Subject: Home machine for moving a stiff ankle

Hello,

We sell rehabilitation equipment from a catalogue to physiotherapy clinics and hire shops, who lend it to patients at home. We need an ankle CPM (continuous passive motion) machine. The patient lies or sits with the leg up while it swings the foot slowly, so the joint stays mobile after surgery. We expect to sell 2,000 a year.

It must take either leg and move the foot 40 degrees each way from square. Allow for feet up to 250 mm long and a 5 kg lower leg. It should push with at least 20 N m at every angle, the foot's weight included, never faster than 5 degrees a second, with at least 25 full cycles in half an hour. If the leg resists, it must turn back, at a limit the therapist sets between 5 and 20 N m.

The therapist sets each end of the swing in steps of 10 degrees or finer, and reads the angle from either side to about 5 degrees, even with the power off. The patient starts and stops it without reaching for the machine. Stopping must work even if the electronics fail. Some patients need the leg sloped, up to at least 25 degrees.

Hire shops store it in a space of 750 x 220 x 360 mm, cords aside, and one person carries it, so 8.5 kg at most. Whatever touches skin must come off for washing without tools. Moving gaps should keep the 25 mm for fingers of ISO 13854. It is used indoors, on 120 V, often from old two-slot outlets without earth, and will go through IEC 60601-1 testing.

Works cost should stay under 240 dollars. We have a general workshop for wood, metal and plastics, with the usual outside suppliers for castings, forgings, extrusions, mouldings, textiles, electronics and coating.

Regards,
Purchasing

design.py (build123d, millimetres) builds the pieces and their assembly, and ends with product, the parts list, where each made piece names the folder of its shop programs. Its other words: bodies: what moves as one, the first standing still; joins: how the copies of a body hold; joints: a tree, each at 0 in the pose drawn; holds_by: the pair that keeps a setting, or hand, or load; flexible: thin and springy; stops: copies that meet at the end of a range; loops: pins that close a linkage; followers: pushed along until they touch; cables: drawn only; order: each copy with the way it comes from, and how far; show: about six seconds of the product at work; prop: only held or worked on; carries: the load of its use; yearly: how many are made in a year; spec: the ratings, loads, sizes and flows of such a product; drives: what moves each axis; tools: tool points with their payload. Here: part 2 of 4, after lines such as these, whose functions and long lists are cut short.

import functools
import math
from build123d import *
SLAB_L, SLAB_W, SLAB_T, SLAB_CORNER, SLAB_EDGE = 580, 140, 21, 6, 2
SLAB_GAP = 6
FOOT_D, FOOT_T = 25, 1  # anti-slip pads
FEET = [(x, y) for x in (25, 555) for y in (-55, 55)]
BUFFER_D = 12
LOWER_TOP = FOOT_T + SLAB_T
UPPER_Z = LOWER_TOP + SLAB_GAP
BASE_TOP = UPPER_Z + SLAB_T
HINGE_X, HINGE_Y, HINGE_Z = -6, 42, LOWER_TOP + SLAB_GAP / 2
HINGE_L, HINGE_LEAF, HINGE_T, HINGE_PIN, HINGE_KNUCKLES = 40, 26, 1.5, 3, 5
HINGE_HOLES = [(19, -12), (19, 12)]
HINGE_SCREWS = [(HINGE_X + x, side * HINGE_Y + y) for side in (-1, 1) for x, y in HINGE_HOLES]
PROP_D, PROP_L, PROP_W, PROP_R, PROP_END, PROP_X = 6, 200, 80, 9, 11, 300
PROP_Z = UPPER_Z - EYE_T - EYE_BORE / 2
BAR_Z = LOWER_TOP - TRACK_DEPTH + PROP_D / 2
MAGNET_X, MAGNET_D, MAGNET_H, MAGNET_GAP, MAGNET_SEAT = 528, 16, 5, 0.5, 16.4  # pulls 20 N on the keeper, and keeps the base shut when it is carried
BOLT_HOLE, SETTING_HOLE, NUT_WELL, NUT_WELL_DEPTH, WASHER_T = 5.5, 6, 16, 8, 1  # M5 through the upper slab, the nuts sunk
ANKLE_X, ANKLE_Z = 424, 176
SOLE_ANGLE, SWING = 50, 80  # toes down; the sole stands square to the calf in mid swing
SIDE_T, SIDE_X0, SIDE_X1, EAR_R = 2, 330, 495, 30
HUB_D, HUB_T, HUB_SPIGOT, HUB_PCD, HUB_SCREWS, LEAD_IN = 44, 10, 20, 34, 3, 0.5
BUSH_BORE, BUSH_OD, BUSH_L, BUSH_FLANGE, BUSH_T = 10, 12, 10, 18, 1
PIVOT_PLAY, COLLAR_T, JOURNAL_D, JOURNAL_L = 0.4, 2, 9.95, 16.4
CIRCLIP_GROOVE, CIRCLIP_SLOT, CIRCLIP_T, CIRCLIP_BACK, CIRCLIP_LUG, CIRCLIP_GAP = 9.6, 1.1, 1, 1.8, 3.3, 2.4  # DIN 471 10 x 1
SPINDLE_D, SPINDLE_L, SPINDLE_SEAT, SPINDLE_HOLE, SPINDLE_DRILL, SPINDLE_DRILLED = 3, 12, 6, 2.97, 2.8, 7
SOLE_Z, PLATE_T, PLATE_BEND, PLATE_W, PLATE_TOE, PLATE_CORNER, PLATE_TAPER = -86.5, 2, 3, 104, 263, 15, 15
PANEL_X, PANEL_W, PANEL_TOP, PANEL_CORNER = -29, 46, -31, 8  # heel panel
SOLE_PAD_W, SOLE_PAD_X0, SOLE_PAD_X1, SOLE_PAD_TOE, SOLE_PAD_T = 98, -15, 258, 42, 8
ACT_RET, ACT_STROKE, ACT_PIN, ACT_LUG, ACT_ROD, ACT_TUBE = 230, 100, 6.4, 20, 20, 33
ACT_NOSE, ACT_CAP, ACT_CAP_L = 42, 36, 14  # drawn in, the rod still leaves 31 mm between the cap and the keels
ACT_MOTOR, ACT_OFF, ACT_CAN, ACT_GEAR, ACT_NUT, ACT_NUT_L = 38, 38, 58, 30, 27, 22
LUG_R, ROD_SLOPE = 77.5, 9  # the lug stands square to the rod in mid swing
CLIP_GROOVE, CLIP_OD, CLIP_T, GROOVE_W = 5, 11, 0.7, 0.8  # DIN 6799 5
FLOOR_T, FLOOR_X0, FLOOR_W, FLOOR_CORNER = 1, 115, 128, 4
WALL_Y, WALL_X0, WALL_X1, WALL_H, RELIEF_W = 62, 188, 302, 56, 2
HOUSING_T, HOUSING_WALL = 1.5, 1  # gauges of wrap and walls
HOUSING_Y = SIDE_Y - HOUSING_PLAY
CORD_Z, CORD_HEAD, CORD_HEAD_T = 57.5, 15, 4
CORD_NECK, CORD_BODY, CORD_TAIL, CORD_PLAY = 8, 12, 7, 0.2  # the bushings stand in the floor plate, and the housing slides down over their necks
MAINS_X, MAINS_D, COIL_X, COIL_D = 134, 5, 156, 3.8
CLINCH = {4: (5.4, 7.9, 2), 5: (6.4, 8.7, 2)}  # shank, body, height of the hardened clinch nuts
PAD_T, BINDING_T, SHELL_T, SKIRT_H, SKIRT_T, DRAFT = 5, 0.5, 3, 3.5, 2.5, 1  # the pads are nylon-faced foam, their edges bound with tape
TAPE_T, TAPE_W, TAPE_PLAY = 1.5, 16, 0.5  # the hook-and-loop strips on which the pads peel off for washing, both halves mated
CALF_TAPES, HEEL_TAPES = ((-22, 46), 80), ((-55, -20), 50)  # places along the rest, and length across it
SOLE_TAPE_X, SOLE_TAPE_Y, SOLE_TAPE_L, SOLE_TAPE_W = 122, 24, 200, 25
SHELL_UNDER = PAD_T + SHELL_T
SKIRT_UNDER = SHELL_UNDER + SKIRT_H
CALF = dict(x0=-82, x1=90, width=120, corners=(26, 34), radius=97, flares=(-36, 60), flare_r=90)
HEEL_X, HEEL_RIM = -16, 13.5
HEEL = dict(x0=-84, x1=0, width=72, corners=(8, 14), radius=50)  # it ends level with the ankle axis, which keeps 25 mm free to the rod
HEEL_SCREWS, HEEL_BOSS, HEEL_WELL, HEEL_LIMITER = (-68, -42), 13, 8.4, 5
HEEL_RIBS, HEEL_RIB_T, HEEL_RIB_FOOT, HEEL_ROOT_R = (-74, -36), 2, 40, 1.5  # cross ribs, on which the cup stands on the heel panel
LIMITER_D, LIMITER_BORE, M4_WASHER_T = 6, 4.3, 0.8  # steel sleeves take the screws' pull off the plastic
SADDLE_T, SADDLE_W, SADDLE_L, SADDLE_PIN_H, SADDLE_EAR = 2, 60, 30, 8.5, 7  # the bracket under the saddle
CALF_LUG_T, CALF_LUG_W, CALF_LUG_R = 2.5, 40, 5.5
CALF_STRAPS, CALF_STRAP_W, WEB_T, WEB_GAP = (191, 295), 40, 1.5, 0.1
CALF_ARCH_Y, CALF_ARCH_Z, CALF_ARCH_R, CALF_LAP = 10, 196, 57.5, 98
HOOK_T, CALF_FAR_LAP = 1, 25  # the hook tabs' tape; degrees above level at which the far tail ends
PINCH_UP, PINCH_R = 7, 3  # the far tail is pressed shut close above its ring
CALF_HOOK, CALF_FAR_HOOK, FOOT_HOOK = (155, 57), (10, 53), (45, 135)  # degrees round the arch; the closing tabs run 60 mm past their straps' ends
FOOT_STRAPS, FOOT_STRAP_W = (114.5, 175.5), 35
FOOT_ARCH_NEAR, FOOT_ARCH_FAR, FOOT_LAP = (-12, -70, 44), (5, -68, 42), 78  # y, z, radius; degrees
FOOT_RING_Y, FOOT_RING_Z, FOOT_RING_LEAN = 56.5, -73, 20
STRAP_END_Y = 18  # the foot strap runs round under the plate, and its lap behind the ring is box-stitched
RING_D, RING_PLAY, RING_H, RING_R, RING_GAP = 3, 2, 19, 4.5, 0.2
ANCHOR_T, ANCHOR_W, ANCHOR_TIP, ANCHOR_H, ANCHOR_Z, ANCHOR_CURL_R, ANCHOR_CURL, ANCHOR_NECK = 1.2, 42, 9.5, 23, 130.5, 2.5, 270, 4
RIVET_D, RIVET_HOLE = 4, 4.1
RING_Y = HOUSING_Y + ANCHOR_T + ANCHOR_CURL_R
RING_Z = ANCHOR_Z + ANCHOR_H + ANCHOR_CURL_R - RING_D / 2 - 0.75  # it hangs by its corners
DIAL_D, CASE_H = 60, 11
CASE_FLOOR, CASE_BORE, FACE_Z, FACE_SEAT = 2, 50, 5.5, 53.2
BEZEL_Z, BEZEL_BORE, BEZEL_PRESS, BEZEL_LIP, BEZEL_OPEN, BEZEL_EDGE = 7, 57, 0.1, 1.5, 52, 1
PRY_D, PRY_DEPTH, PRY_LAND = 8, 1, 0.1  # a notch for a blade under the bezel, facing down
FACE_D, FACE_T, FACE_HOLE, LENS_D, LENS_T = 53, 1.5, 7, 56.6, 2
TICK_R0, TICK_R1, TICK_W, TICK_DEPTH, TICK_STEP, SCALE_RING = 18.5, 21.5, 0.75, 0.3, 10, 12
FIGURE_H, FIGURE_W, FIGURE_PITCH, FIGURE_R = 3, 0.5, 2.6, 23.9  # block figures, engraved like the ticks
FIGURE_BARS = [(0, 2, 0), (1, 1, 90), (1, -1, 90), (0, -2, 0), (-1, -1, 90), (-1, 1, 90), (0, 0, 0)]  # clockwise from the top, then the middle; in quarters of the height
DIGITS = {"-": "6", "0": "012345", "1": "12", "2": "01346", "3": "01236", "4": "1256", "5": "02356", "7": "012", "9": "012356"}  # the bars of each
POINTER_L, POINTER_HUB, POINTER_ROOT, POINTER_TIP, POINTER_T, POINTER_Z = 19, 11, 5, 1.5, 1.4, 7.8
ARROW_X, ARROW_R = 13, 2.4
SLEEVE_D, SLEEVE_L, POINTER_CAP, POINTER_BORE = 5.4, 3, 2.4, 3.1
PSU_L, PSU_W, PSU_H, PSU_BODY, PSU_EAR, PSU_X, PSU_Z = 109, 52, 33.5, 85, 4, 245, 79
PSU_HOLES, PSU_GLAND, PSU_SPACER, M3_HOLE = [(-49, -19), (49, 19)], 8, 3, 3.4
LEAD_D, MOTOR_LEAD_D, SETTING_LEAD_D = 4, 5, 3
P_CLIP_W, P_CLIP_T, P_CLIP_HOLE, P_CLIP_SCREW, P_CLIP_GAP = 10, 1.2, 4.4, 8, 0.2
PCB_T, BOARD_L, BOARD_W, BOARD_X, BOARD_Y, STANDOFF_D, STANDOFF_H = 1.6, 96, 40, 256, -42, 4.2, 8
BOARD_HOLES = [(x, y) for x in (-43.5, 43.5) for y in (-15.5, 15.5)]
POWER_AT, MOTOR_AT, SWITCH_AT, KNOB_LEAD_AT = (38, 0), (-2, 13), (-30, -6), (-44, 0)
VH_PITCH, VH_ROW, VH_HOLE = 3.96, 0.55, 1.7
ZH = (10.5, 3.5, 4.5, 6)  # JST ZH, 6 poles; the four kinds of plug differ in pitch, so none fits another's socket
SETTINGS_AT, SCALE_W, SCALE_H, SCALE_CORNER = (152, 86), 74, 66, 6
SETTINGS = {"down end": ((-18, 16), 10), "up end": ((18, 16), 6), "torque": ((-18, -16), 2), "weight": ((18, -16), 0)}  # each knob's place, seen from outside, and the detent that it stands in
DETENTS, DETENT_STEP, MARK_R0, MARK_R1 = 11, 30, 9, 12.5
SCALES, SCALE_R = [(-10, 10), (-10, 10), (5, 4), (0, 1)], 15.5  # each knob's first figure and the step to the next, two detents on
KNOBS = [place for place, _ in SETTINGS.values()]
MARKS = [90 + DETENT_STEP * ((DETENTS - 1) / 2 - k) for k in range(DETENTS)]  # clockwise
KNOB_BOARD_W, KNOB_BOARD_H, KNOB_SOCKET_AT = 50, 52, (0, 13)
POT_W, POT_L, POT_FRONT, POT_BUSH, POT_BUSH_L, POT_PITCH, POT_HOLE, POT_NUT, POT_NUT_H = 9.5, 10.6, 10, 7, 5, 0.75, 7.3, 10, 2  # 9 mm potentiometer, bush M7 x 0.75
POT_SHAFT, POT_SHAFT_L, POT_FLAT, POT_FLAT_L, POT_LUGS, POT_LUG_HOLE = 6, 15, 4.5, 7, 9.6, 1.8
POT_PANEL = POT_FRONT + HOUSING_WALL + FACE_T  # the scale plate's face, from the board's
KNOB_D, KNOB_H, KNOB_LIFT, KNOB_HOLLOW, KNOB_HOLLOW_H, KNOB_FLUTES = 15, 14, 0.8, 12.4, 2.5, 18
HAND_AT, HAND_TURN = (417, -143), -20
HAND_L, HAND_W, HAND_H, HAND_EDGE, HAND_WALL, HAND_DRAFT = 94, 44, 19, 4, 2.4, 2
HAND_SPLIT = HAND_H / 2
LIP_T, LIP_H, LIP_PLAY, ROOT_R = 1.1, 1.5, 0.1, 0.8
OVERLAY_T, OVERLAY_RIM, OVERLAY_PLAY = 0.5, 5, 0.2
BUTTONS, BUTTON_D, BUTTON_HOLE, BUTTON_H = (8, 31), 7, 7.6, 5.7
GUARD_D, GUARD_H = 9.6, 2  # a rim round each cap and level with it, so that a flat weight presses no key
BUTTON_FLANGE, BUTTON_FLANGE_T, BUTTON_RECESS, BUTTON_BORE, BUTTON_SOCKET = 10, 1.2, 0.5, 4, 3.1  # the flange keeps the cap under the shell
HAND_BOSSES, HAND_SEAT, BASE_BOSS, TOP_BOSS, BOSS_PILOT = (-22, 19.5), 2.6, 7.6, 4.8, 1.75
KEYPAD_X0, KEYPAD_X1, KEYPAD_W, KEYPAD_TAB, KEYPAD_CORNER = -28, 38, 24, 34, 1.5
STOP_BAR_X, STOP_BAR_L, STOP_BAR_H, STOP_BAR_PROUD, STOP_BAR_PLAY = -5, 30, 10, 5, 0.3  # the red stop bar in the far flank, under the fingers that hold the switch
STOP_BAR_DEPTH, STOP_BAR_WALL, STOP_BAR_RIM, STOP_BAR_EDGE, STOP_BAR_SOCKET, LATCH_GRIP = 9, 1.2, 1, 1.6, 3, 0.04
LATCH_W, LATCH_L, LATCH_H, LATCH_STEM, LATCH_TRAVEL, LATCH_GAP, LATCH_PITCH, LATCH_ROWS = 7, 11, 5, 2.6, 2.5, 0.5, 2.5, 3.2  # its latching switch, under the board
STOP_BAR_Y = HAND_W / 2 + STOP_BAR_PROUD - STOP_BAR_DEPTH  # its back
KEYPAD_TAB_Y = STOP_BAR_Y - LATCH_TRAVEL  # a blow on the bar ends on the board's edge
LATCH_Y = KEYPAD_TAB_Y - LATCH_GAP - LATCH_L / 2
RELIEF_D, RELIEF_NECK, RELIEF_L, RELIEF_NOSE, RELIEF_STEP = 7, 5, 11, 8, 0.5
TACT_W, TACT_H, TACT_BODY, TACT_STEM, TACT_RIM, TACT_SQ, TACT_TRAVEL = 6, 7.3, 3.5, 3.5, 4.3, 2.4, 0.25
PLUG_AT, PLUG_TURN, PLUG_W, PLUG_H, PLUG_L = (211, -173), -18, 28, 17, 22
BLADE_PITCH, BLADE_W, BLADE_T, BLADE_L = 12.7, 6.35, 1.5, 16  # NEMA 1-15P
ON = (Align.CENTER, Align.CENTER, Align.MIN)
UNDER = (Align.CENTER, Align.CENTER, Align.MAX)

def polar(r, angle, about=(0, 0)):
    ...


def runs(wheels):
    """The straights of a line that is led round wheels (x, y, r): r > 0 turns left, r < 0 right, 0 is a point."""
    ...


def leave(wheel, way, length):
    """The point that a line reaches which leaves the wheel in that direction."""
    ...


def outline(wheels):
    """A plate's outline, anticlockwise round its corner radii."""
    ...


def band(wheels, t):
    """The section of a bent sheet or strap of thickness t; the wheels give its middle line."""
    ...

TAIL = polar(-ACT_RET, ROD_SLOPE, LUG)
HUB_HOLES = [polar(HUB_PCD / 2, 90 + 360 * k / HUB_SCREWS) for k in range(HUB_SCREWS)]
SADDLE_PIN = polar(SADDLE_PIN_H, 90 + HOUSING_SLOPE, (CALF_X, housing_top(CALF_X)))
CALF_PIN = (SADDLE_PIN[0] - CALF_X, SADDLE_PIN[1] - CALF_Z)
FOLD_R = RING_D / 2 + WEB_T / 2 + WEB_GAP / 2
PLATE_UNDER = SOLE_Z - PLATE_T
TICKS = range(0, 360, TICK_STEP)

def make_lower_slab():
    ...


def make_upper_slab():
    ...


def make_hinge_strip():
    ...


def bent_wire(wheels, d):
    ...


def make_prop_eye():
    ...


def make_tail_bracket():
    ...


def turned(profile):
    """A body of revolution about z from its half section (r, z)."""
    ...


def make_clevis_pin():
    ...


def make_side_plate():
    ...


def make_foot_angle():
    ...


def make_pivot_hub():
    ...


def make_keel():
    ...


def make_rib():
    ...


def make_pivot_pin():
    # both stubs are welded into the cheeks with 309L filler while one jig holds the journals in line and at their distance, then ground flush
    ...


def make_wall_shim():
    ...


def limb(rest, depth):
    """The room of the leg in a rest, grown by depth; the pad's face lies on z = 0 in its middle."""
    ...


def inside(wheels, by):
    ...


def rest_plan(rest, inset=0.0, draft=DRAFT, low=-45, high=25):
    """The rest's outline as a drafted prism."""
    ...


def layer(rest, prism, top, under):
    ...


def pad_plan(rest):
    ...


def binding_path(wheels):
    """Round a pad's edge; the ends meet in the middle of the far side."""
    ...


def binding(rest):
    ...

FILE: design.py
def rest_tape(rest, length, play=0.0):
    """A hook-and-loop strip across a rest; with play, the hollow for it."""
    with BuildPart() as prism:
        Box(TAPE_W + 2 * play, length + 2 * play, rest["radius"])
    return layer(rest, prism.part, PAD_T - TAPE_T, PAD_T + play)


def tape_rooms(rest, tapes):
    """The hollows in a pad's back, in which its strips lie."""
    places, length = tapes
    room = rest_tape(rest, length, TAPE_PLAY)
    return [Pos(x, 0, 0) * room for x in places]


def shell_room(rest):
    """The hollow under a shell, inside its skirt."""
    with BuildPart() as room:
        add(rest_plan(rest, SKIRT_T))
        add(limb(rest, SHELL_UNDER), mode=Mode.SUBTRACT)
    return room.part


def calf_lugs():
    x, z = CALF_PIN
    with BuildPart() as lugs:
        with BuildSketch(Plane.XY.offset(z - CALF_LUG_R)):
            with Locations(*[(x, s * (SADDLE_W + CALF_LUG_T) / 2) for s in (-1, 1)]):
                Rectangle(CALF_LUG_W, CALF_LUG_T - 0.1)
        extrude(amount=CALF_LUG_R - z, taper=-0.5)
        extrude(Plane.XZ * outline([(x, z, CALF_LUG_R), (x + CALF_LUG_W / 2, 0, 0), (x - CALF_LUG_W / 2, 0, 0)]), SADDLE_W, both=True, mode=Mode.INTERSECT)
        add(limb(CALF, SHELL_UNDER - 1), mode=Mode.SUBTRACT)
    return lugs.part


def make_calf_saddle():
    with BuildPart() as saddle:
        add(layer(CALF, rest_plan(CALF), PAD_T, SKIRT_UNDER))
        add(shell_room(CALF), mode=Mode.SUBTRACT)
        add(calf_lugs())
        with Locations(Location((CALF_PIN[0], 0, CALF_PIN[1]), (90, 0, 0))):
            Cylinder(LIMITER_D / 2, SADDLE_W + 4 * CALF_LUG_T, mode=Mode.SUBTRACT)
    return saddle.part


def make_calf_pad():
    with BuildPart() as pad:
        add(layer(CALF, pad_plan(CALF), 0, PAD_T))
        add(tape_rooms(CALF, CALF_TAPES), mode=Mode.SUBTRACT)
    return pad.part


def make_calf_binding():
    return binding(CALF)


HEEL_SEAT = PANEL_X - HEEL_X


def heel_bosses():
    with BuildPart() as bosses:
        with BuildSketch(Plane.XY.offset(HEEL_SEAT)):
            with Locations(*[(x, 0) for x in HEEL_SCREWS]):
                Circle(HEEL_BOSS / 2)
        extrude(amount=-HEEL_SEAT - SHELL_UNDER + 1, taper=-DRAFT)
    return bosses.part


def heel_ribs():
    """Each stands on the heel panel, and rises from its foot to the skirt on both sides."""
    y = (HEEL["width"] - SKIRT_T) / 2
    z = HEEL["radius"] - math.sqrt((HEEL["radius"] + SKIRT_UNDER - 1) ** 2 - y ** 2)
    half = [(HEEL_RIB_FOOT / 2, HEEL_SEAT), (y, z), (y, HEEL_RIM)]
    foot, height = HEEL_RIB_T / 2, HEEL_RIM - HEEL_SEAT
    root = foot + height * math.tan(math.radians(DRAFT / 2))
    with BuildPart() as ribs:
        with BuildSketch(Plane.XZ):
            with Locations(*[(x, HEEL_SEAT) for x in HEEL_RIBS]):
                Polygon((-foot, 0), (foot, 0), (root, height), (-root, height), align=None)
        extrude(amount=y, both=True)
        with BuildSketch(Plane.YZ):
            Polygon(*half, *[(-y, z) for y, z in half[::-1]], align=None)
        extrude(amount=HEEL["x0"], mode=Mode.INTERSECT)
        add(limb(HEEL, SHELL_UNDER - 1), mode=Mode.SUBTRACT)
    return ribs.part


def heel_holes():
    """A seat for the steel sleeve, and a well for the button head."""
    top = HEEL_SEAT + HEEL_LIMITER
    hole = turned([(0, HEEL_SEAT), (LIMITER_D / 2, HEEL_SEAT), (LIMITER_D / 2, top), (HEEL_WELL / 2, top), (HEEL_WELL / 2 + 0.07, 1 - PAD_T), (0, 1 - PAD_T)])
    return [Pos(x, 0, 0) * hole for x in HEEL_SCREWS]


def heel_shell():
    """The cup's shell with its bosses and ribs, blended into its back."""
    with BuildPart() as shell:
        add(layer(HEEL, rest_plan(HEEL), PAD_T, SKIRT_UNDER))
        add(shell_room(HEEL), mode=Mode.SUBTRACT)
        add([heel_bosses(), heel_ribs()])
        on_back = lambda edge: abs(math.hypot((edge @ 0.5).Y, (edge @ 0.5).Z - HEEL["radius"]) - HEEL["radius"] - SHELL_UNDER) < 0.01
        fillet(shell.edges(Select.NEW).filter_by(on_back), HEEL_ROOT_R)
    return shell.part


def make_heel_cup():
    with BuildPart() as cup:
        add(heel_shell())
        add(heel_holes(), mode=Mode.SUBTRACT)
    return cup.part


def make_heel_pad():
    with BuildPart() as pad:
        add(layer(HEEL, pad_plan(HEEL), 0, PAD_T))
        split(bisect_by=Plane.XY.offset(HEEL_RIM), keep=Keep.BOTTOM)  # a land in place of a feather edge
        add(tape_rooms(HEEL, HEEL_TAPES), mode=Mode.SUBTRACT)
    return pad.part


def make_heel_binding():
    return binding(HEEL)


SOLE_WHEELS = [*[(SOLE_PAD_X1 - SOLE_PAD_TOE, s * (SOLE_PAD_W / 2 - SOLE_PAD_TOE), SOLE_PAD_TOE) for s in (-1, 1)], (SOLE_PAD_X0 + SOLE_PAD_W / 2, 0, SOLE_PAD_W / 2)]


def sole_outline():
    return outline(inside(SOLE_WHEELS, BINDING_T))


def make_sole_pad():
    with BuildPart() as pad:
        extrude(sole_outline(), SOLE_PAD_T)
    return pad.part


def make_sole_binding():
    with BuildPart() as tape:
        extrude(band(binding_path(SOLE_WHEELS), BINDING_T), SOLE_PAD_T, dir=(0, 0, 1))
    return tape.part


# ================================================================ straps
LAP = WEB_T + WEB_GAP
CALF_FAR, CALF_NEAR = [(s * CALF_ARCH_Y, CALF_ARCH_Z - RING_Z - RING_H) for s in (1, -1)]
HOOKED = WEB_T + HOOK_T  # a tail lies on its hook tab, and that on the strap's loop pile
FAR_LAP_WHEEL, NEAR_LAP_WHEEL = [(*centre, -CALF_ARCH_R - HOOKED) for centre in (CALF_FAR, CALF_NEAR)]
FAR_FOOT, _, FAR_WAY = runs([(RING_Y, 0, -FOLD_R), (*CALF_FAR, CALF_ARCH_R)])[0]
PINCH_WHEEL = (*polar(HOOKED + PINCH_R, FAR_WAY - 90, polar(PINCH_UP, FAR_WAY, FAR_FOOT)), PINCH_R)
CALF_STRAP_PATH = [leave(FAR_LAP_WHEEL, CALF_FAR_LAP - 90, -2), FAR_LAP_WHEEL, PINCH_WHEEL, (RING_Y, 0, -FOLD_R), (*CALF_FAR, CALF_ARCH_R), (*CALF_NEAR, CALF_ARCH_R),
                   (-RING_Y, 0, -FOLD_R), NEAR_LAP_WHEEL, leave(NEAR_LAP_WHEEL, CALF_LAP - 90, 2)]
EDGE_Z = PLATE_UNDER + WEB_T
FOOT_RING_TOP = polar(RING_H, 90 + FOOT_RING_LEAN, (FOOT_RING_Y, FOOT_RING_Z))
FOOT_LAP_WHEEL = (*FOOT_ARCH_FAR[:2], FOOT_ARCH_FAR[2] + HOOKED)
FOOT_STRAP_PATH = [(STRAP_END_Y, PLATE_UNDER - WEB_T / 2 - LAP, 0), (PLATE_W / 2, EDGE_Z, 1.5 * WEB_T + LAP), (FOOT_RING_Y, FOOT_RING_Z, FOLD_R),
                   *[(s * PLATE_W / 2, EDGE_Z, -1.5 * WEB_T) for s in (1, -1)], *[(y, z, -r) for y, z, r in (FOOT_ARCH_NEAR, FOOT_ARCH_FAR)],
                   (*FOOT_RING_TOP, FOLD_R), FOOT_LAP_WHEEL, leave(FOOT_LAP_WHEEL, 90 + FOOT_LAP, 2)]


def hook_path(arches, angles):
    """A hook tab's middle line on a strap's arches (y, z, radius), from one angle to the other."""
    sense = 1 if angles[1] > angles[0] else -1
    wheels = [(y, z, sense * (r + HOOKED / 2)) for y, z, r in arches]
    return [leave(wheels[0], angles[0] + sense * 90, -HOOK_T), *wheels, leave(wheels[-1], angles[1] + sense * 90, HOOK_T)]


CALF_HOOK_PATH = hook_path([(*CALF_NEAR, CALF_ARCH_R), (*CALF_FAR, CALF_ARCH_R)], CALF_HOOK)
FAR_HOOK_PATH = hook_path([(*CALF_FAR, CALF_ARCH_R)], CALF_FAR_HOOK)
FOOT_HOOK_PATH = hook_path([FOOT_ARCH_FAR, FOOT_ARCH_NEAR], FOOT_HOOK)


def strap(path, width, t=WEB_T):
    with BuildPart() as webbing:
        extrude(Plane.YZ * band(path, t), width / 2, both=True)
    return webbing.part


def make_calf_strap():
    # each end is folded through its ring and closes on the strap by its hook tab, so the strap comes off for washing
    return strap(CALF_STRAP_PATH, CALF_STRAP_W)


def make_foot_strap():
    # one loop round foot and plate, with its ring sewn in; opened, it is pulled out of the keels by the ring for washing
    return strap(FOOT_STRAP_PATH, FOOT_STRAP_W)


def make_calf_hook():
    return strap(CALF_HOOK_PATH, CALF_STRAP_W, t=HOOK_T)


def make_far_hook():
    return strap(FAR_HOOK_PATH, CALF_STRAP_W, t=HOOK_T)


def make_foot_hook():
    return strap(FOOT_HOOK_PATH, FOOT_STRAP_W, t=HOOK_T)


def ring_path(strap_w):
    x = strap_w / 2 + RING_PLAY + RING_D / 2 - RING_R
    return [(RING_GAP / 2, 0, 0), (x, RING_R, RING_R), (x, RING_H - RING_R, RING_R), (-x, RING_H - RING_R, RING_R), (-x, RING_R, RING_R), (-RING_GAP / 2, 0, 0)]


def make_calf_ring():
    return bent_wire(ring_path(CALF_STRAP_W), RING_D)


def make_foot_ring():
    return bent_wire(ring_path(FOOT_STRAP_W), RING_D)


def anchor_path(curl=ANCHOR_CURL):
    """The section (height, stand-off); with less curl the end runs on straight, as before it is closed round the ring."""
    wheel = (ANCHOR_H, ANCHOR_T + ANCHOR_CURL_R, ANCHOR_CURL_R + ANCHOR_T / 2)
    return [(-ANCHOR_TIP, ANCHOR_T / 2, 0), wheel, leave(wheel, curl, 0.1 + wheel[2] * math.radians(ANCHOR_CURL - curl))]


def anchor_outline(top):
    neck = ANCHOR_H - ANCHOR_NECK
    return outline([(0, 0, ANCHOR_TIP), (ANCHOR_W / 2, neck, 0), (ANCHOR_W / 2, top, 0), (-ANCHOR_W / 2, top, 0), (-ANCHOR_W / 2, neck, 0)])


def make_strap_anchor(curl=ANCHOR_CURL):
    with BuildPart() as anchor:
        extrude(Plane.YZ * band(anchor_path(curl), ANCHOR_T), ANCHOR_W / 2, both=True)
        with BuildPart(mode=Mode.SUBTRACT):
            Box(2 * ANCHOR_W, 4 * ANCHOR_H, ANCHOR_T, align=ON)
            extrude(anchor_outline(2 * ANCHOR_H), ANCHOR_T, mode=Mode.SUBTRACT)
        Hole(RIVET_HOLE / 2)
    return anchor.part


# ================================================================ dial
CASE_SPIGOT = BEZEL_BORE + BEZEL_PRESS
BEZEL_H = CASE_H - BEZEL_Z + LENS_T + BEZEL_LIP
PRY_Y = -(CASE_SPIGOT + PRY_D) / 2 - PRY_LAND


def make_dial_case():
    with BuildPart() as case:
        Cylinder(DIAL_D / 2, BEZEL_Z, align=ON)
        Cylinder(CASE_SPIGOT / 2, CASE_H, align=ON)
        chamfer(case.edges().group_by(Axis.Z)[-1], LEAD_IN)
        with Locations((0, 0, CASE_H)):
            Hole(FACE_SEAT / 2, CASE_H - FACE_Z)
            Hole(CASE_BORE / 2, CASE_H - CASE_FLOOR)
        Hole(HUB_SPIGOT / 2)
        with Locations(*HUB_HOLES):
            Hole(4.5 / 2)
        with Locations((0, PRY_Y, BEZEL_Z)):
            Hole(PRY_D / 2, PRY_DEPTH)
    return case.part


def figure(text, place, turn=0):
    """The places of the bars that make up a block figure."""
    u = FIGURE_H / 4
    return [Pos(*place) * Rot(0, 0, turn) * Pos(FIGURE_PITCH * (k - (len(text) - 1) / 2) + u * x, u * y) * Rot(0, 0, way)
            for k, digit in enumerate(text) for x, y, way in [FIGURE_BARS[int(n)] for n in DIGITS[digit]]]


def make_dial_face():
    with BuildPart() as face:
        Cylinder(FACE_D / 2, FACE_T, align=ON)
        Hole(FACE_HOLE / 2)
        with BuildSketch(Plane.XY.offset(FACE_T)):
            Circle(SCALE_RING + TICK_W / 2)
            Circle(SCALE_RING - TICK_W / 2, mode=Mode.SUBTRACT)
            with Locations(*[Location(polar((TICK_R0 + TICK_R1) / 2, angle), angle) for angle in TICKS]):
                Rectangle(TICK_R1 - TICK_R0, TICK_W)
            with Locations(Location(polar((TICK_R0 + TICK_R1) / 2, 270), 270)):
                Rectangle(TICK_R1 - TICK_R0, 2 * TICK_W)  # zero: the pointer hangs straight down in mid swing
            with Locations(*[bar for way in range(-SWING // 2, SWING // 2 + 1, 2 * TICK_STEP) for bar in figure(str(abs(way)), polar(FIGURE_R, 270 + way), way)]):
                Rectangle(FIGURE_H / 2 + FIGURE_W, FIGURE_W)
        extrude(amount=-TICK_DEPTH, mode=Mode.SUBTRACT)
    return face.part


POINTER_SOCKET = SPINDLE_L - SPINDLE_SEAT + JOURNAL_L - PIVOT_PLAY - BUSH_T - SIDE_T - HUB_T - POINTER_Z


def make_pointer():
    with BuildPart() as pointer:
        extrude(outline([(0, 0, POINTER_ROOT / 2), (POINTER_L - POINTER_TIP / 2, 0, POINTER_TIP / 2)]), POINTER_T)
        extrude(outline([(ARROW_X, -ARROW_R, 0), (POINTER_L - POINTER_TIP / 2, 0, POINTER_TIP / 2), (ARROW_X, ARROW_R, 0)]), POINTER_T)
        Cylinder(POINTER_HUB / 2, POINTER_CAP, align=ON)
        fillet(pointer.edges().group_by(Axis.Z)[-1], 0.8)
        Cylinder(SLEEVE_D / 2, SLEEVE_L, align=UNDER)
        with Locations((0, 0, POINTER_SOCKET)):
            Hole(POINTER_BORE / 2, SLEEVE_L + POINTER_SOCKET)
    return pointer.part


def make_lens():
    with BuildPart() as lens:
        Cylinder(LENS_D / 2, LENS_T, align=ON)
    return lens.part


def make_bezel():
    with BuildPart() as bezel:
        Cylinder(DIAL_D / 2, BEZEL_H, align=ON)
        chamfer(bezel.edges().group_by(Axis.Z)[-1], BEZEL_EDGE)
        Cylinder(BEZEL_BORE / 2, BEZEL_H - BEZEL_LIP, align=ON, mode=Mode.SUBTRACT)
        chamfer(bezel.edges().group_by(Axis.Z)[0].sort_by(SortBy.RADIUS)[0], LEAD_IN)
        Hole(BEZEL_OPEN / 2)
        chamfer(bezel.edges().group_by(Axis.Z)[-1].sort_by(SortBy.RADIUS)[0], BEZEL_EDGE)
    return bezel.part


# ================================================================ settings
def scale_outline():
    with BuildSketch() as plan:
        RectangleRounded(SCALE_W, SCALE_H, SCALE_CORNER)
        with Locations(*KNOBS):
            Circle(POT_HOLE / 2, mode=Mode.SUBTRACT)
    return plan.sketch


def make_scale_plate():
    # the dial face's laminate, with a tick for each detent and a figure at every second
    with BuildPart() as plate:
        extrude(scale_outline(), FACE_T)
        with BuildSketch(Plane.XY.offset(FACE_T)):
            with Locations(*[Location(polar((MARK_R0 + MARK_R1) / 2, angle, knob), angle) for knob in KNOBS for angle in MARKS]):
                Rectangle(MARK_R1 - MARK_R0, TICK_W)
            with Locations(*[bar for knob, (first, step) in zip(KNOBS, SCALES) for k, angle in enumerate(MARKS[::2])
                             for bar in figure(str(first + k * step), polar(SCALE_R, angle, knob))]):
                Rectangle(FIGURE_H / 2 + FIGURE_W, FIGURE_W)
            with Locations(*[Pos(x, y - MARK_R1 + 1.5) * Rot(0, 0, way) for (x, y), way in zip(KNOBS, (180, 0))]):
                Polygon((-2, -1.5), (2, -1.5), (0, 1.5), align=None)  # toes down, toes up
        extrude(amount=-TICK_DEPTH, mode=Mode.SUBTRACT)
    return plate.part


def make_setting_board():
    # it hangs on its four potentiometers, whose nuts hold them in the wall
    with BuildPart() as board:
        with BuildSketch():
            RectangleRounded(KNOB_BOARD_W, KNOB_BOARD_H, 2)
        extrude(amount=PCB_T)
        with Locations(*[(x + s * POT_LUGS / 2, y) for x, y in KNOBS for s in (-1, 1)]):
            Hole(POT_LUG_HOLE / 2)
    return board.part


# ================================================================ hand switch; z from the seam
def half_shell(inset, way):
    """One half's outside (inset 0) or its room; way 1 is the top half."""
    with BuildPart() as half:
        with BuildSketch():
            SlotOverall(HAND_L - 2 * inset, HAND_W - 2 * inset)
        extrude(amount=way * (HAND_SPLIT - inset), taper=HAND_DRAFT)
        fillet(half.edges().group_by(Axis.Z)[-1 if way > 0 else 0], HAND_EDGE - inset)
    return half.part


def hand_lip(play=0.0):
    with BuildPart() as lip:
        with BuildSketch():
            inset = HAND_WALL - LIP_T - play
            SlotOverall(HAND_L - 2 * inset, HAND_W - 2 * inset)
            if not play:
                SlotOverall(HAND_L - 2 * HAND_WALL, HAND_W - 2 * HAND_WALL, mode=Mode.SUBTRACT)
                with Locations((-HAND_L / 2, 0)):
                    Rectangle(4 * HAND_WALL, 2 * RELIEF_D, mode=Mode.SUBTRACT)
                with Locations((STOP_BAR_X, HAND_W / 2)):
                    Rectangle(STOP_BAR_L + 4 * STOP_BAR_RIM, 4 * HAND_WALL, mode=Mode.SUBTRACT)
        extrude(amount=LIP_H + play)
    return lip.part


def cord_notch():
    with BuildPart() as notch:
        with Locations(Location((HAND_WALL / 2 - HAND_L / 2, 0, 0), (0, 90, 0))):
            Cylinder(RELIEF_NECK / 2, 2 * HAND_WALL)
    return notch.part


def stop_window():
    with BuildPart() as window:
        with BuildSketch(Plane.XZ.offset(-STOP_BAR_Y)):
            with Locations((STOP_BAR_X, 0)):
                SlotOverall(STOP_BAR_L + 2 * STOP_BAR_PLAY, STOP_BAR_H + 2 * STOP_BAR_PLAY)
        extrude(amount=-STOP_BAR_DEPTH)
    return window.part


def boss_roots(half, z):
    return half.edges().filter_by_position(Axis.Z, z - 0.1, z + 0.1).filter_by(lambda edge: edge.is_closed)


def screw_wells():
    with BuildPart() as wells:
        with BuildSketch(Plane.XY.offset(-HAND_SEAT)):
            with Locations(*[(x, 0) for x in HAND_BOSSES]):
                Circle(TOP_BOSS / 2)
        extrude(amount=HAND_SEAT - HAND_SPLIT, taper=-DRAFT)
    return wells.part


def make_switch_base():
    with BuildPart() as base:
        add(half_shell(0, -1))
        add(half_shell(HAND_WALL, -1), mode=Mode.SUBTRACT)
        add(hand_lip())
        with BuildSketch():
            with Locations(*[(x, 0) for x in HAND_BOSSES]):
                Circle(BASE_BOSS / 2)
        extrude(amount=1 - HAND_SPLIT, taper=-DRAFT)
        fillet(boss_roots(base, HAND_WALL - HAND_SPLIT), ROOT_R)
        add(screw_wells(), mode=Mode.SUBTRACT)
        with Locations(*[(x, 0) for x in HAND_BOSSES]):
            Hole(2.4 / 2)
        add([cord_notch(), stop_window()], mode=Mode.SUBTRACT)
    return base.part


def overlay_outline(play=0.0):
    with BuildSketch() as plan:
        SlotOverall(HAND_L - 2 * (OVERLAY_RIM - play), HAND_W - 2 * (OVERLAY_RIM - play))
        if not play:
            with Locations(*[(x, 0) for x in BUTTONS]):
                Circle(GUARD_D / 2 + OVERLAY_PLAY, mode=Mode.SUBTRACT)
    return plan.sketch


def make_switch_top():
    with BuildPart() as top:
        add(half_shell(0, 1))
        add(half_shell(HAND_WALL, 1), mode=Mode.SUBTRACT)
        add(hand_lip(LIP_PLAY), mode=Mode.SUBTRACT)
        with BuildSketch(Plane.XY.offset(PCB_T)):
            with Locations(*[(x, 0) for x in HAND_BOSSES]):
                Circle(TOP_BOSS / 2)
        extrude(amount=HAND_SPLIT - PCB_T - 1, taper=-DRAFT)
        fillet(boss_roots(top, HAND_SPLIT - HAND_WALL), ROOT_R)
        with Locations(*[(x, 0) for x in HAND_BOSSES]):
            Cylinder(BOSS_PILOT / 2, HAND_SPLIT - 2, align=ON, mode=Mode.SUBTRACT)
        extrude(Pos(0, 0, HAND_SPLIT) * overlay_outline(OVERLAY_PLAY), -OVERLAY_T, mode=Mode.SUBTRACT)
        with Locations(*[(x, 0, HAND_SPLIT - OVERLAY_T) for x in BUTTONS]):
            Cylinder(GUARD_D / 2, GUARD_H + OVERLAY_T, align=ON)
        with Locations(*[(x, 0) for x in BUTTONS]):
            Hole(BUTTON_HOLE / 2)
            Cylinder(BUTTON_FLANGE / 2 + 1, HAND_SPLIT - HAND_WALL + BUTTON_RECESS, align=ON, mode=Mode.SUBTRACT)
        add([cord_notch(), stop_window()], mode=Mode.SUBTRACT)
    return top.part


def make_overlay():
    with BuildPart() as overlay:
        extrude(overlay_outline(), OVERLAY_T)
    return overlay.part


def make_button_cap():
    with BuildPart() as cap:
        with BuildSketch():
            Circle(BUTTON_D / 2)
        extrude(amount=BUTTON_H, taper=DRAFT)
        fillet(cap.edges().group_by(Axis.Z)[-1], 1)
        Cylinder(BUTTON_FLANGE / 2, BUTTON_FLANGE_T, align=ON)
        Cylinder(BUTTON_BORE / 2, BUTTON_SOCKET, align=ON, mode=Mode.SUBTRACT)
    return cap.part


def stop_bar_room():
    """The bar's hollow; z from its back."""
    with BuildPart() as room:
        with BuildSketch():
            SlotOverall(STOP_BAR_L - 2 * STOP_BAR_WALL, STOP_BAR_H - 2 * STOP_BAR_WALL)
        extrude(amount=STOP_BAR_DEPTH - STOP_BAR_WALL, taper=DRAFT)
        fillet(room.edges().group_by(Axis.Z)[-1], STOP_BAR_EDGE - STOP_BAR_WALL)
    return room.part


def make_stop_bar():
    floor, boss = STOP_BAR_DEPTH - STOP_BAR_WALL, LATCH_STEM + 2 * STOP_BAR_RIM
    with BuildPart() as bar:
        with BuildSketch():
            SlotOverall(STOP_BAR_L, STOP_BAR_H)
        extrude(amount=STOP_BAR_DEPTH, taper=DRAFT)
        fillet(bar.edges().group_by(Axis.Z)[-1], STOP_BAR_EDGE)
        with BuildSketch():
            SlotOverall(STOP_BAR_L + 2 * STOP_BAR_RIM, STOP_BAR_H + 2 * STOP_BAR_RIM)
        extrude(amount=STOP_BAR_WALL)  # the rim keeps it in the shell
        add(stop_bar_room(), mode=Mode.SUBTRACT)
        with BuildSketch(Plane.XY.offset(floor - STOP_BAR_SOCKET)):
            with Locations((0, (LATCH_H - STOP_BAR_RIM) / 2)):
                Rectangle(boss, boss - STOP_BAR_RIM)
        extrude(amount=STOP_BAR_SOCKET, taper=-DRAFT)
        with Locations((0, LATCH_H / 2, floor)):
            Box(LATCH_STEM - LATCH_GRIP, LATCH_STEM, floor, align=UNDER, mode=Mode.SUBTRACT)  # pushed on the switch's stem
    return bar.part


def make_switch_board():
    with BuildPart() as board:
        with BuildSketch() as plan:
            with Locations(((KEYPAD_X0 + KEYPAD_X1) / 2, 0)):
                Rectangle(KEYPAD_X1 - KEYPAD_X0, KEYPAD_W)
            with Locations((STOP_BAR_X, 0)):
                Rectangle(KEYPAD_TAB, KEYPAD_TAB_Y, align=(Align.CENTER, Align.MIN))
            fillet(plan.vertices(), KEYPAD_CORNER)
        extrude(amount=PCB_T)
        with Locations(*[(x, 0) for x in HAND_BOSSES]):
            Hole(2.4 / 2)
    return board.part


def make_control_board():
    with BuildPart() as board:
        with BuildSketch():
            RectangleRounded(BOARD_L, BOARD_W, 2)
        extrude(amount=PCB_T)
        with Locations(*BOARD_HOLES):
            Hole(3.2 / 2)
        with Locations(*[(POWER_AT[0] + s * VH_PITCH / 2, POWER_AT[1] + VH_ROW) for s in (-1, 1)]):
            Hole(VH_HOLE / 2)
    return board.part


# ================================================================ bought units
ACT_LOW = ACT_LUG / 2 + 4  # the gearbox's back

ACT_LEAD = (-0.9 * ACT_OFF, 0, ACT_LOW - 11)


def make_actuator_case():
    top = ACT_RET - ACT_NOSE
    with BuildPart() as case:
        with BuildSketch(Plane.XY.offset(ACT_LOW)):
            with Locations((-ACT_OFF / 2, 0)):
                SlotCenterToCenter(ACT_OFF, ACT_MOTOR + 6)
        extrude(amount=ACT_GEAR)
        fillet(case.edges().group_by(Axis.Z)[0] + case.edges().group_by(Axis.Z)[-1], 2.5)
        with BuildSketch(Plane.XY.offset(ACT_LOW + 0.6 * ACT_GEAR)):
            with Locations((-ACT_OFF / 2, 0)):
                SlotCenterToCenter(ACT_OFF, ACT_MOTOR + 7)
                SlotCenterToCenter(ACT_OFF, ACT_MOTOR + 5, mode=Mode.SUBTRACT)
        extrude(amount=0.6, mode=Mode.SUBTRACT)  # the gearbox's joint
        Box(ACT_LUG, ACT_LUG, ACT_LOW + 2, align=ON)
        with Locations(Rot(90, 0, 0)):
            Cylinder(ACT_LUG / 2, ACT_LUG)
            Hole(ACT_PIN / 2)
        with Locations((-ACT_OFF, 0, ACT_LOW + ACT_GEAR)):
            Cylinder(ACT_MOTOR / 2 - 2, ACT_CAN, align=ON)  # the motor
        fillet(case.edges().group_by(Axis.Z)[-1], 3)
        with Locations(ACT_LEAD):
            Cylinder(5, 12, align=ON)  # cable gland
        with Locations((0, 0, top)):
            Cylinder(ACT_TUBE / 2, top - ACT_LOW - ACT_GEAR, align=UNDER)
            Cylinder(ACT_CAP / 2, ACT_CAP_L, align=UNDER)  # end cap with the wiper
            Hole(ACT_ROD / 2 + 0.15, top - ACT_LOW - ACT_GEAR)
        with Locations((0, 0, ACT_LOW + ACT_GEAR)):
            Cylinder(ACT_NUT / 2 + 0.15, ACT_NUT_L + ACT_STROKE, align=ON, mode=Mode.SUBTRACT)  # the nut's travel
    return case.part


def make_actuator_rod():
    with BuildPart() as rod:
        with Locations((0, 0, ACT_LOW + ACT_GEAR)):
            Cylinder(ACT_ROD / 2, ACT_RET + ACT_ROD / 2 - ACT_LOW - ACT_GEAR, align=ON)
            Cylinder(ACT_NUT / 2, ACT_NUT_L, align=ON)
        chamfer(rod.edges().group_by(Axis.Z)[-1], 2)
        with Locations(Location((0, 0, ACT_RET), (90, 0, 0))):
            Hole(ACT_PIN / 2)
    return rod.part


def make_hinge_leaf(way):
    """About the pin, shut; way -1 is the lower leaf."""
    r, pitch = SLAB_GAP / 2, HINGE_L / HINGE_KNUCKLES
    with BuildPart() as leaf:
        with BuildSketch(Plane.XY.offset(way * r)):
            with Locations(((HINGE_LEAF + r + 0.2) / 2, 0)):
                RectangleRounded(HINGE_LEAF - r - 0.2, HINGE_L, 1.5)
        extrude(amount=-way * HINGE_T)
        for k in range(way > 0, HINGE_KNUCKLES, 2):
            y, wide = (k + 0.5) * pitch - HINGE_L / 2, pitch - 0.2 * (way > 0)
            with Locations((r, y, way * (r - HINGE_T / 2))):
                Box(2 * r, wide, HINGE_T)
            with Locations(Location((0, y, 0), (90, 0, 0))):
                Cylinder(r, wide)
        with Locations(Rot(90, 0, 0)):
            Hole(HINGE_PIN / 2 + 0.03 * (way > 0))
        with Locations(*[Location((x, y, way * (r - HINGE_T)), (90 + 90 * way, 0, 0)) for x, y in HINGE_HOLES]):
            CounterSinkHole(3.3 / 2, 6 / 2, HINGE_T, counter_sink_angle=90)
    return leaf.part


def make_hinge_pin():
    with BuildPart() as pin:
        Cylinder(HINGE_PIN / 2, HINGE_L)
        chamfer(pin.edges().group_by(Axis.Z)[0], LEAD_IN)
        with Locations((0, 0, HINGE_L / 2)):
            Cylinder(HINGE_PIN - 0.5, 1.2, align=ON)
    return pin.part


def make_bush():
    with BuildPart() as bush:
        Cylinder(BUSH_OD / 2, BUSH_L - BUSH_T, align=UNDER)
        chamfer(bush.edges().group_by(Axis.Z)[0], LEAD_IN)
        Cylinder(BUSH_FLANGE / 2, BUSH_T, align=ON)
        Hole(BUSH_BORE / 2)
    return bush.part


def make_supply():
    with BuildPart() as supply:
        with BuildSketch():
            RectangleRounded(PSU_L, PSU_W, 3)
        extrude(amount=PSU_EAR)
        with BuildSketch():
            RectangleRounded(PSU_BODY, PSU_W, 3)
        extrude(amount=PSU_H)
        with Locations(Location((0, 0, PSU_H / 2), (0, 90, 0))):
            Cylinder(PSU_GLAND / 2, PSU_BODY + 2 * PSU_GLAND)  # the mains cord and the 12 V lead are moulded in at its ends
        with Locations(*PSU_HOLES):
            Hole(3.5 / 2)
    return supply.part


def make_p_clip(d):
    loop, leg, end = (d + P_CLIP_T) / 2, 1.5 * P_CLIP_T + P_CLIP_GAP, d / 2 + P_CLIP_SCREW + P_CLIP_W / 2
    path = [(end, P_CLIP_T / 2, 0), (0, d / 2 + P_CLIP_T, -loop), (loop + 1.5 * P_CLIP_T, leg + P_CLIP_T, P_CLIP_T), (end, leg, 0)]
    with BuildPart() as clip:
        extrude(Plane.XZ * band(path, P_CLIP_T), P_CLIP_W / 2, both=True)
        fillet(clip.edges().filter_by(Axis.Z).group_by(Axis.X)[-1], 0.4 * P_CLIP_W)
        with Locations((d / 2 + P_CLIP_SCREW, 0)):
            Hole(P_CLIP_HOLE / 2)
    return clip.part


def make_magnet():
    with BuildPart() as magnet:
        Cylinder(MAGNET_D / 2, MAGNET_H, align=UNDER)
        CounterSinkHole(3.3 / 2, 6 / 2, counter_sink_angle=90)
    return magnet.part


def make_socket(size):
    length, width, height, _ = size
    with BuildPart() as socket:
        Box(length, width, height, align=ON)
        with Locations((0, 0, height)):
            Box(length - 1.6, width - 1.6, height - 2, align=UNDER, mode=Mode.SUBTRACT)
            with Locations((0, width / 2, 0)):
                Box(2, 2, height - 3, align=UNDER, mode=Mode.SUBTRACT)  # keyway
    return socket.part


def make_lead_plug(size):
    length, width, height, mated = size
    with BuildPart() as plug:
        with Locations((0, 0, 2)):
            Box(length - 1.6, width - 1.56, height - 2, align=ON)  # grips by friction
        with Locations((0, width / 2 - 0.5, 3)):
            Box(1.8, 1, height - 3, align=ON)  # key
        with Locations((0, 0, height)):
            Box(length, width, mated - height, align=ON)
    return plug.part


def make_cord_bushing(cord):
    groove, foot = HOUSING_WALL + CORD_PLAY, CORD_Z - BASE_TOP
    with BuildPart() as bushing:
        Cylinder(CORD_HEAD / 2, CORD_HEAD_T, align=ON)
        fillet(bushing.edges().group_by(Axis.Z)[-1], 2)
        for width, start, length in ((CORD_NECK, 0, groove), (CORD_BODY, groove, CORD_TAIL - groove)):
            with BuildSketch(Plane.XY.offset(-start)):
                Circle(width / 2)
                Rectangle(width, foot, align=(Align.CENTER, Align.MAX))
            extrude(amount=-length)
        Hole(cord / 2)
    return bushing.part


def make_bend_relief():
    cord, neck = COIL_D / 2, HAND_WALL + 0.3
    return turned([(cord, -neck - 2), (RELIEF_D / 2, -neck - 2), (RELIEF_D / 2, -neck), (RELIEF_NECK / 2, -neck), (RELIEF_NECK / 2, 0), (RELIEF_D / 2, 0),
                   (RELIEF_D / 2, RELIEF_L), (RELIEF_D / 2 - RELIEF_STEP, RELIEF_L), (cord + 0.4, RELIEF_L + RELIEF_NOSE), (cord, RELIEF_L + RELIEF_NOSE)])


def make_tact_body():
    with BuildPart() as body:
        Box(TACT_W, TACT_W, TACT_BODY, align=ON)
        with Locations((0, 0, TACT_BODY)):
            Hole(TACT_STEM / 2 + 0.1, 1.3)
    return body.part


def make_tact_stem():
    with BuildPart() as stem:
        with Locations((0, 0, TACT_RIM)):
            Cylinder(TACT_STEM / 2, TACT_RIM - TACT_BODY + 0.8, align=UNDER)
            Box(TACT_SQ, TACT_SQ, TACT_H - TACT_RIM, align=ON)
    return stem.part


def make_latch_body():
    """About its middle; the stem points along z."""
    with BuildPart() as body:
        Box(LATCH_W, LATCH_H, LATCH_L)
        with Locations((0, 0, LATCH_L / 2)):
            Box(LATCH_STEM + 0.1, LATCH_STEM + 0.1, LATCH_L - 1, align=UNDER, mode=Mode.SUBTRACT)
    return body.part


def make_latch_stem():
    start, end = 1 + LATCH_TRAVEL - LATCH_L / 2, STOP_BAR_Y + STOP_BAR_DEPTH - STOP_BAR_WALL - LATCH_Y
    with BuildPart() as stem:
        with Locations((0, 0, start)):
            Box(LATCH_STEM, LATCH_STEM, end - start, align=ON)
        chamfer(stem.edges().group_by(Axis.Z)[-1], 0.3)
    return stem.part


def make_pot_body():
    """From the board's face; its three pins are left off."""
    with BuildPart() as body:
        with BuildSketch():
            RectangleRounded(POT_W, POT_L, 0.8)
        extrude(amount=POT_FRONT)
        with Locations(*[(s * POT_LUGS / 2, 0, POT_FRONT) for s in (-1, 1)]):
            Box(0.8, 1.5, POT_FRONT + 2 * PCB_T, align=UNDER)  # holding lugs
        Cylinder(POT_BUSH / 2, POT_FRONT + POT_BUSH_L, align=ON)
        chamfer(body.edges().group_by(Axis.Z)[-1], 0.3)
        with Locations((0, 0, POT_FRONT + POT_BUSH_L)):
            Hole(POT_SHAFT / 2 + 0.06, POT_BUSH_L + 2)
    return body.part


def make_pot_shaft():
    with BuildPart() as shaft:
        with Locations((0, 0, POT_FRONT + POT_SHAFT_L)):
            Cylinder(POT_SHAFT / 2, POT_SHAFT_L + 1.8, align=UNDER)
        chamfer(shaft.edges().group_by(Axis.Z)[-1], LEAD_IN)
        with Locations((POT_FLAT, 0, POT_FRONT + POT_SHAFT_L)):
            Box(POT_SHAFT, POT_SHAFT, POT_FLAT_L, align=UNDER, mode=Mode.SUBTRACT)
    return shaft.part


def make_pot_nut():
    with BuildPart() as nut:
        with BuildSketch():
            RegularPolygon(POT_NUT / 2, 6, major_radius=False)
        extrude(amount=POT_NUT_H)
        Hole(POT_BUSH / 2)
    return nut.part


def make_knob():
    """Its mark and the shaft's flat face +x."""
    end = POT_FRONT + POT_SHAFT_L - POT_PANEL - KNOB_LIFT
    with BuildPart() as knob:
        Cylinder(KNOB_D / 2, KNOB_H, align=ON)
        chamfer(knob.edges().group_by(Axis.Z)[-1], 0.8)
        with BuildSketch(Plane.XY.offset(KNOB_H)):
            with PolarLocations(KNOB_D / 2 + 0.25, KNOB_FLUTES, 180 / KNOB_FLUTES):
                Circle(0.9)
        extrude(amount=KNOB_HOLLOW_H + 1 - KNOB_H, mode=Mode.SUBTRACT)
        Cylinder(KNOB_HOLLOW / 2, KNOB_HOLLOW_H, align=ON, mode=Mode.SUBTRACT)
        Cylinder(POT_SHAFT / 2, end, align=ON, mode=Mode.SUBTRACT)
        with Locations((POT_FLAT - POT_SHAFT / 2, 0, end)):
            Box(POT_SHAFT - POT_FLAT + 0.5, POT_SHAFT, POT_FLAT_L - 0.5, align=(Align.MIN, Align.CENTER, Align.MAX))
        with Locations((KNOB_D / 4, 0, KNOB_H)):
            Box(0.3 * KNOB_D, 1.2, 0.4, align=UNDER, mode=Mode.SUBTRACT)
    return knob.part


def make_sole_tape():
    with BuildPart() as strip:
        Box(SOLE_TAPE_L, SOLE_TAPE_W, TAPE_T, align=ON)
    return strip.part


def make_plug_body():
    with BuildPart() as body:
        with BuildSketch():
            RectangleRounded(PLUG_W, PLUG_H, 3)
        extrude(amount=2.5)
        for z, less in ((2.5, 4), (PLUG_L, 13)):
            with BuildSketch(Plane.XY.offset(z)):
                RectangleRounded(PLUG_W - less, PLUG_H - less / 2 - 1, 2.5)
        loft()
        with Locations(*[(0, s * PLUG_H / 2, PLUG_L / 2) for s in (-1, 1)]):
            Sphere(4.2, mode=Mode.SUBTRACT)  # finger dimples
    return body.part


def make_plug_blades():
    with BuildPart() as blades:
        with GridLocations(BLADE_PITCH, 0, 2, 1):
            Box(BLADE_T, BLADE_W, BLADE_L, align=UNDER)
        chamfer(blades.edges().group_by(Axis.Z)[0], 0.5)
        with Locations(Location((0, 0, -11.7), (0, 90, 0))):
            Hole(1.6)
    return blades.part


# ---------------------------------------------------------------- standard fasteners
@functools.cache
def pan_screw(d, length, tapping=False):
    """ISO 7045, or the tapping screw with the same head."""
    head, high = {2.2: (4.2, 1.8), 2.9: (5.5, 2.4), 3: (5.6, 2.4), 3.5: (6.6, 2.9), 4: (8, 3.1), 5: (9.5, 3.7)}[d]
    tip = (0.1 * d, 0.8 * d) if tapping else (0.38 * d, 0.12 * d)
    with BuildPart() as screw:
        add(turned([(0, -length), (tip[0], -length), (d / 2, tip[1] - length), (d / 2, 0), (head / 2, 0), (head / 2, high), (0, high)]))
        fillet(screw.edges().group_by(Axis.Z)[-1], 0.6 * high)
        with Locations((0, 0, high)):
            Box(0.55 * head, 0.2 * d, 0.55 * high, align=UNDER, mode=Mode.SUBTRACT)
            Box(0.2 * d, 0.55 * head, 0.55 * high, align=UNDER, mode=Mode.SUBTRACT)
    return screw.part


def button_screw(d, length):
    """ISO 7380."""
    with BuildPart() as screw:
        add(turned([(0, -length), (0.38 * d, -length), (d / 2, 0.12 * d - length), (d / 2, 0), (0.95 * d, 0), (0.95 * d, 0.55 * d), (0, 0.55 * d)]))
        fillet(screw.edges().group_by(Axis.Z)[-1], 0.45 * d)
        with BuildSketch(Plane.XY.offset(0.55 * d)):
            RegularPolygon(0.3 * d, 6, major_radius=False)
        extrude(amount=-0.35 * d, mode=Mode.SUBTRACT)
    return screw.part


def sunk_screw(d, length):
    """A countersunk wood screw."""
    head, tip = 2 * d, (0.04 * d, 1.2 * d)
    with BuildPart() as screw:
        add(turned([(0, -length), (tip[0], -length), (d / 2, tip[1] - length), (d / 2, (d - head) / 2), (head / 2, 0), (0, 0)]))
        with BuildSketch():
            RegularPolygon(0.31 * d, 6, major_radius=False)
        extrude(amount=-0.42 * d, mode=Mode.SUBTRACT)
    return screw.part


def sleeve(outer, bore, height):
    with BuildPart() as part:
        Cylinder(outer / 2, height, align=ON)
        Hole(bore / 2)
    return part.part


def clinch_nut(d):
    shank, body, height = CLINCH[d]
    return turned([(d / 2, -0.9), (shank / 2, -0.9), (shank / 2, 0), (body / 2, 0), (body / 2, height), (d / 2, height)])


@functools.cache
def lock_nut(d):
    """ISO 7040."""
    flats, hexagon, high = {3: (5.5, 2.4, 4), 5: (8, 4.7, 6.2)}[d]
    corner, bevel = 0.58 * flats, 0.062 * flats
    with BuildPart() as nut:
        with BuildSketch():
            RegularPolygon(flats / 2, 6, major_radius=False)
        extrude(amount=high)
        add(turned([(d / 2, 0), (0.49 * flats, 0), (corner, bevel), (corner, hexagon - bevel), (0.49 * flats, hexagon), (0.47 * flats, hexagon), (0.4 * flats, high), (d / 2, high)]), mode=Mode.INTERSECT)
    return nut.part


def make_e_clip():
    with BuildPart() as clip:
        add(sleeve(CLIP_OD, CLIP_GROOVE, CLIP_T))
        Box(CLIP_OD, 0.82 * CLIP_GROOVE, CLIP_T, align=(Align.MIN, Align.CENTER, Align.MIN), mode=Mode.SUBTRACT)
    return clip.part


def make_circlip():
    inner, lug = CIRCLIP_GROOVE / 2, 3
    with BuildPart() as clip:
        with BuildSketch():
            with Locations((0, 0.2 * CIRCLIP_BACK)):
                Circle(inner + 0.8 * CIRCLIP_BACK)
            Rectangle(CIRCLIP_GAP + 2 * lug, CIRCLIP_GROOVE, align=(Align.CENTER, Align.MAX))
            Circle(inner + CIRCLIP_LUG, mode=Mode.INTERSECT)
            Circle(inner, mode=Mode.SUBTRACT)
            Rectangle(CIRCLIP_GAP, CIRCLIP_GROOVE, align=(Align.CENTER, Align.MAX), mode=Mode.SUBTRACT)
            with Locations(*[(s * (CIRCLIP_GAP + lug) / 2, -6) for s in (-1, 1)]):
                Circle(lug / 4, mode=Mode.SUBTRACT)  # for the pliers
        extrude(amount=CIRCLIP_T)
    return clip.part


def make_rivet():
    grip, head, high = ANCHOR_T + HOUSING_WALL, 1.75 * RIVET_D / 2, 0.6 * RIVET_D
    ball = (head ** 2 + high ** 2) / (2 * high)
    with BuildPart() as rivet:
        with Locations((0, 0, high - ball)):
            Sphere(ball)
        split(bisect_by=Plane.XY)
        mirror(about=Plane.XY.offset(-grip / 2))
        Cylinder(RIVET_D / 2, grip, align=UNDER)
    return rivet.part


def dowel(d, length):
    """ISO 2338."""
    with BuildPart() as pin:
        Cylinder(d / 2, length, align=ON)
        chamfer(pin.edges().filter_by(GeomType.CIRCLE), 0.1 * d)
    return pin.part


def rubber_foot(d, height):
    return turned([(0, -height), (0.42 * d, -height), (d / 2, 0), (0, 0)])


# ================================================================ places
def at(origin, z=(0, 0, 1), x=None):
    return Location(Plane(origin=origin, z_dir=z, x_dir=x or ((1, 0, 0) if abs(z[0]) < 0.9 else (0, 1, 0))))


def xyz(place, point=(0, 0, 0)):
    return [round(v, 3) for v in (place * Pos(*point)).position]


def way_of(place, way):
    return [round(b - a, 3) for a, b in zip(xyz(place), xyz(place, way))]


SIDES = (-1, 1)  # near, far
NEAR, FAR, DOWN = (0, -1, 0), (0, 1, 0), (0, 0, -1)
CRADLE = Pos(ANKLE_X, 0, ANKLE_Z) * Rot(0, -SOLE_ANGLE, 0)
HEEL_PLACE = CRADLE * at((HEEL_X, 0, 0), (1, 0, 0), (0, 0, 1))
ACTUATOR = Pos(TAIL[0], 0, TAIL[1]) * Rot(0, 90 - ROD_SLOPE, 0)
DIALS = [at((ANKLE_X, s * (SLAB_W / 2 + HUB_T), ANKLE_Z), (0, s, 0), (-s, 0, 0)) for s in SIDES]
SUPPLY = at((PSU_X, WALL_Y - FLOOR_T - PSU_SPACER, PSU_Z), NEAR)
BOARD = Pos(BOARD_X, BOARD_Y, BASE_TOP + STANDOFF_H)
HAND = Pos(*HAND_AT, HAND_SPLIT) * Rot(0, 0, HAND_TURN)
PLUG = Pos(*PLUG_AT, PLUG_H / 2) * Rot(0, 0, PLUG_TURN) * at((0, 0, 0), (-1, 0, 0))
PROP = Pos(PROP_X, 0, PROP_Z) * Rot(0, math.degrees(math.asin((PROP_Z - BAR_Z) / PROP_L)), 0)
LATCH = HAND * at((STOP_BAR_X, LATCH_Y, -LATCH_H / 2), FAR)
KNOB_BOARD = at((SETTINGS_AT[0], HOUSING_Y - HOUSING_WALL - POT_FRONT, SETTINGS_AT[1]), FAR, (-1, 0, 0))  # on the setting board's face
SHAFTS = [KNOB_BOARD * Pos(*place) * Rot(0, 0, MARKS[detent]) for place, detent in SETTINGS.values()]
SETTING_PLUGS = [BOARD * Pos(*KNOB_LEAD_AT, PCB_T) * Rot(0, 0, -90), KNOB_BOARD * at((*KNOB_SOCKET_AT, -PCB_T), DOWN, (-1, 0, 0))]

if __name__ == "__main__":
    lower_leaf, upper_leaf, hinge_pin, wood_screw = make_hinge_leaf(-1), make_hinge_leaf(1), make_hinge_pin(), sunk_screw(3, 16)
    foot, buffer, eye, bracket, clevis, clip = rubber_foot(FOOT_D, FOOT_T), rubber_foot(BUFFER_D, SLAB_GAP), make_prop_eye(), make_tail_bracket(), make_clevis_pin(), make_e_clip()
    side, angle, hub, bush, keel, rib, pivot = make_side_plate(), make_foot_angle(), make_pivot_hub(), make_bush(), make_keel(), make_rib(), make_pivot_pin()
    bolt, washer, nut4, nut5, standoff = button_screw(5, 25), sleeve(15, 5.3, WASHER_T), clinch_nut(4), clinch_nut(5), sleeve(STANDOFF_D, 3, STANDOFF_H)
    anchor, rivet, heel_screw = make_strap_anchor(), make_rivet(), button_screw(4, 10)
    calf_strap, foot_strap, calf_ring, foot_ring = make_calf_strap(), make_foot_strap(), make_calf_ring(), make_foot_ring()
    calf_hook, far_hook, foot_hook, circlip, mains_clip, lead_clip = make_calf_hook(), make_far_hook(), make_foot_hook(), make_circlip(), make_p_clip(MAINS_D), make_p_clip(LEAD_D)
    tact, stem, cap, shim = make_tact_body(), make_tact_stem(), make_button_cap(), make_wall_shim()
    on_saddle = lambda s, y: at((SADDLE_PIN[0], s * (SADDLE_W / 2 + y), SADDLE_PIN[1]), (0, s, 0))
    case, face, spindle, pointer, lens, bezel = make_dial_case(), make_dial_face(), dowel(SPINDLE_D, SPINDLE_L), make_pointer(), make_lens(), make_bezel()
    pot, shaft, pot_nut, knob, small_socket, small_plug = make_pot_body(), make_pot_shaft(), make_pot_nut(), make_knob(), make_socket(ZH), make_lead_plug(ZH)
    calf_tape, heel_tape, sole_tape = rest_tape(CALF, CALF_TAPES[1]), rest_tape(HEEL, HEEL_TAPES[1]), make_sole_tape()
    assembly = Compound(children=[
        Pos(0, 0, FOOT_T) * make_lower_slab(),  # Lower slab-1
        *[Pos(x, y, FOOT_T) * foot for x, y in FEET],  # Foot
        Pos(0, 0, LOWER_TOP) * make_hinge_strip(),  # Hinge strip-1
        *[Pos(HINGE_X, s * HINGE_Y, HINGE_Z) * lower_leaf for s in SIDES],  # Lower leaf
        *[Pos(HINGE_X, s * HINGE_Y, HINGE_Z) * upper_leaf for s in SIDES],  # Upper leaf
        *[at((HINGE_X, s * HINGE_Y, HINGE_Z), (0, s, 0)) * hinge_pin for s in SIDES],  # Hinge pin
        *[Pos(x, y, LOWER_TOP + HINGE_T) * wood_screw for x, y in HINGE_SCREWS],  # Hinge screw
        *[at((x, y, UPPER_Z - HINGE_T), DOWN) * wood_screw for x, y in HINGE_SCREWS],  # Hinge screw
        Pos(0, 0, UPPER_Z) * make_upper_slab(),  # Upper slab-1
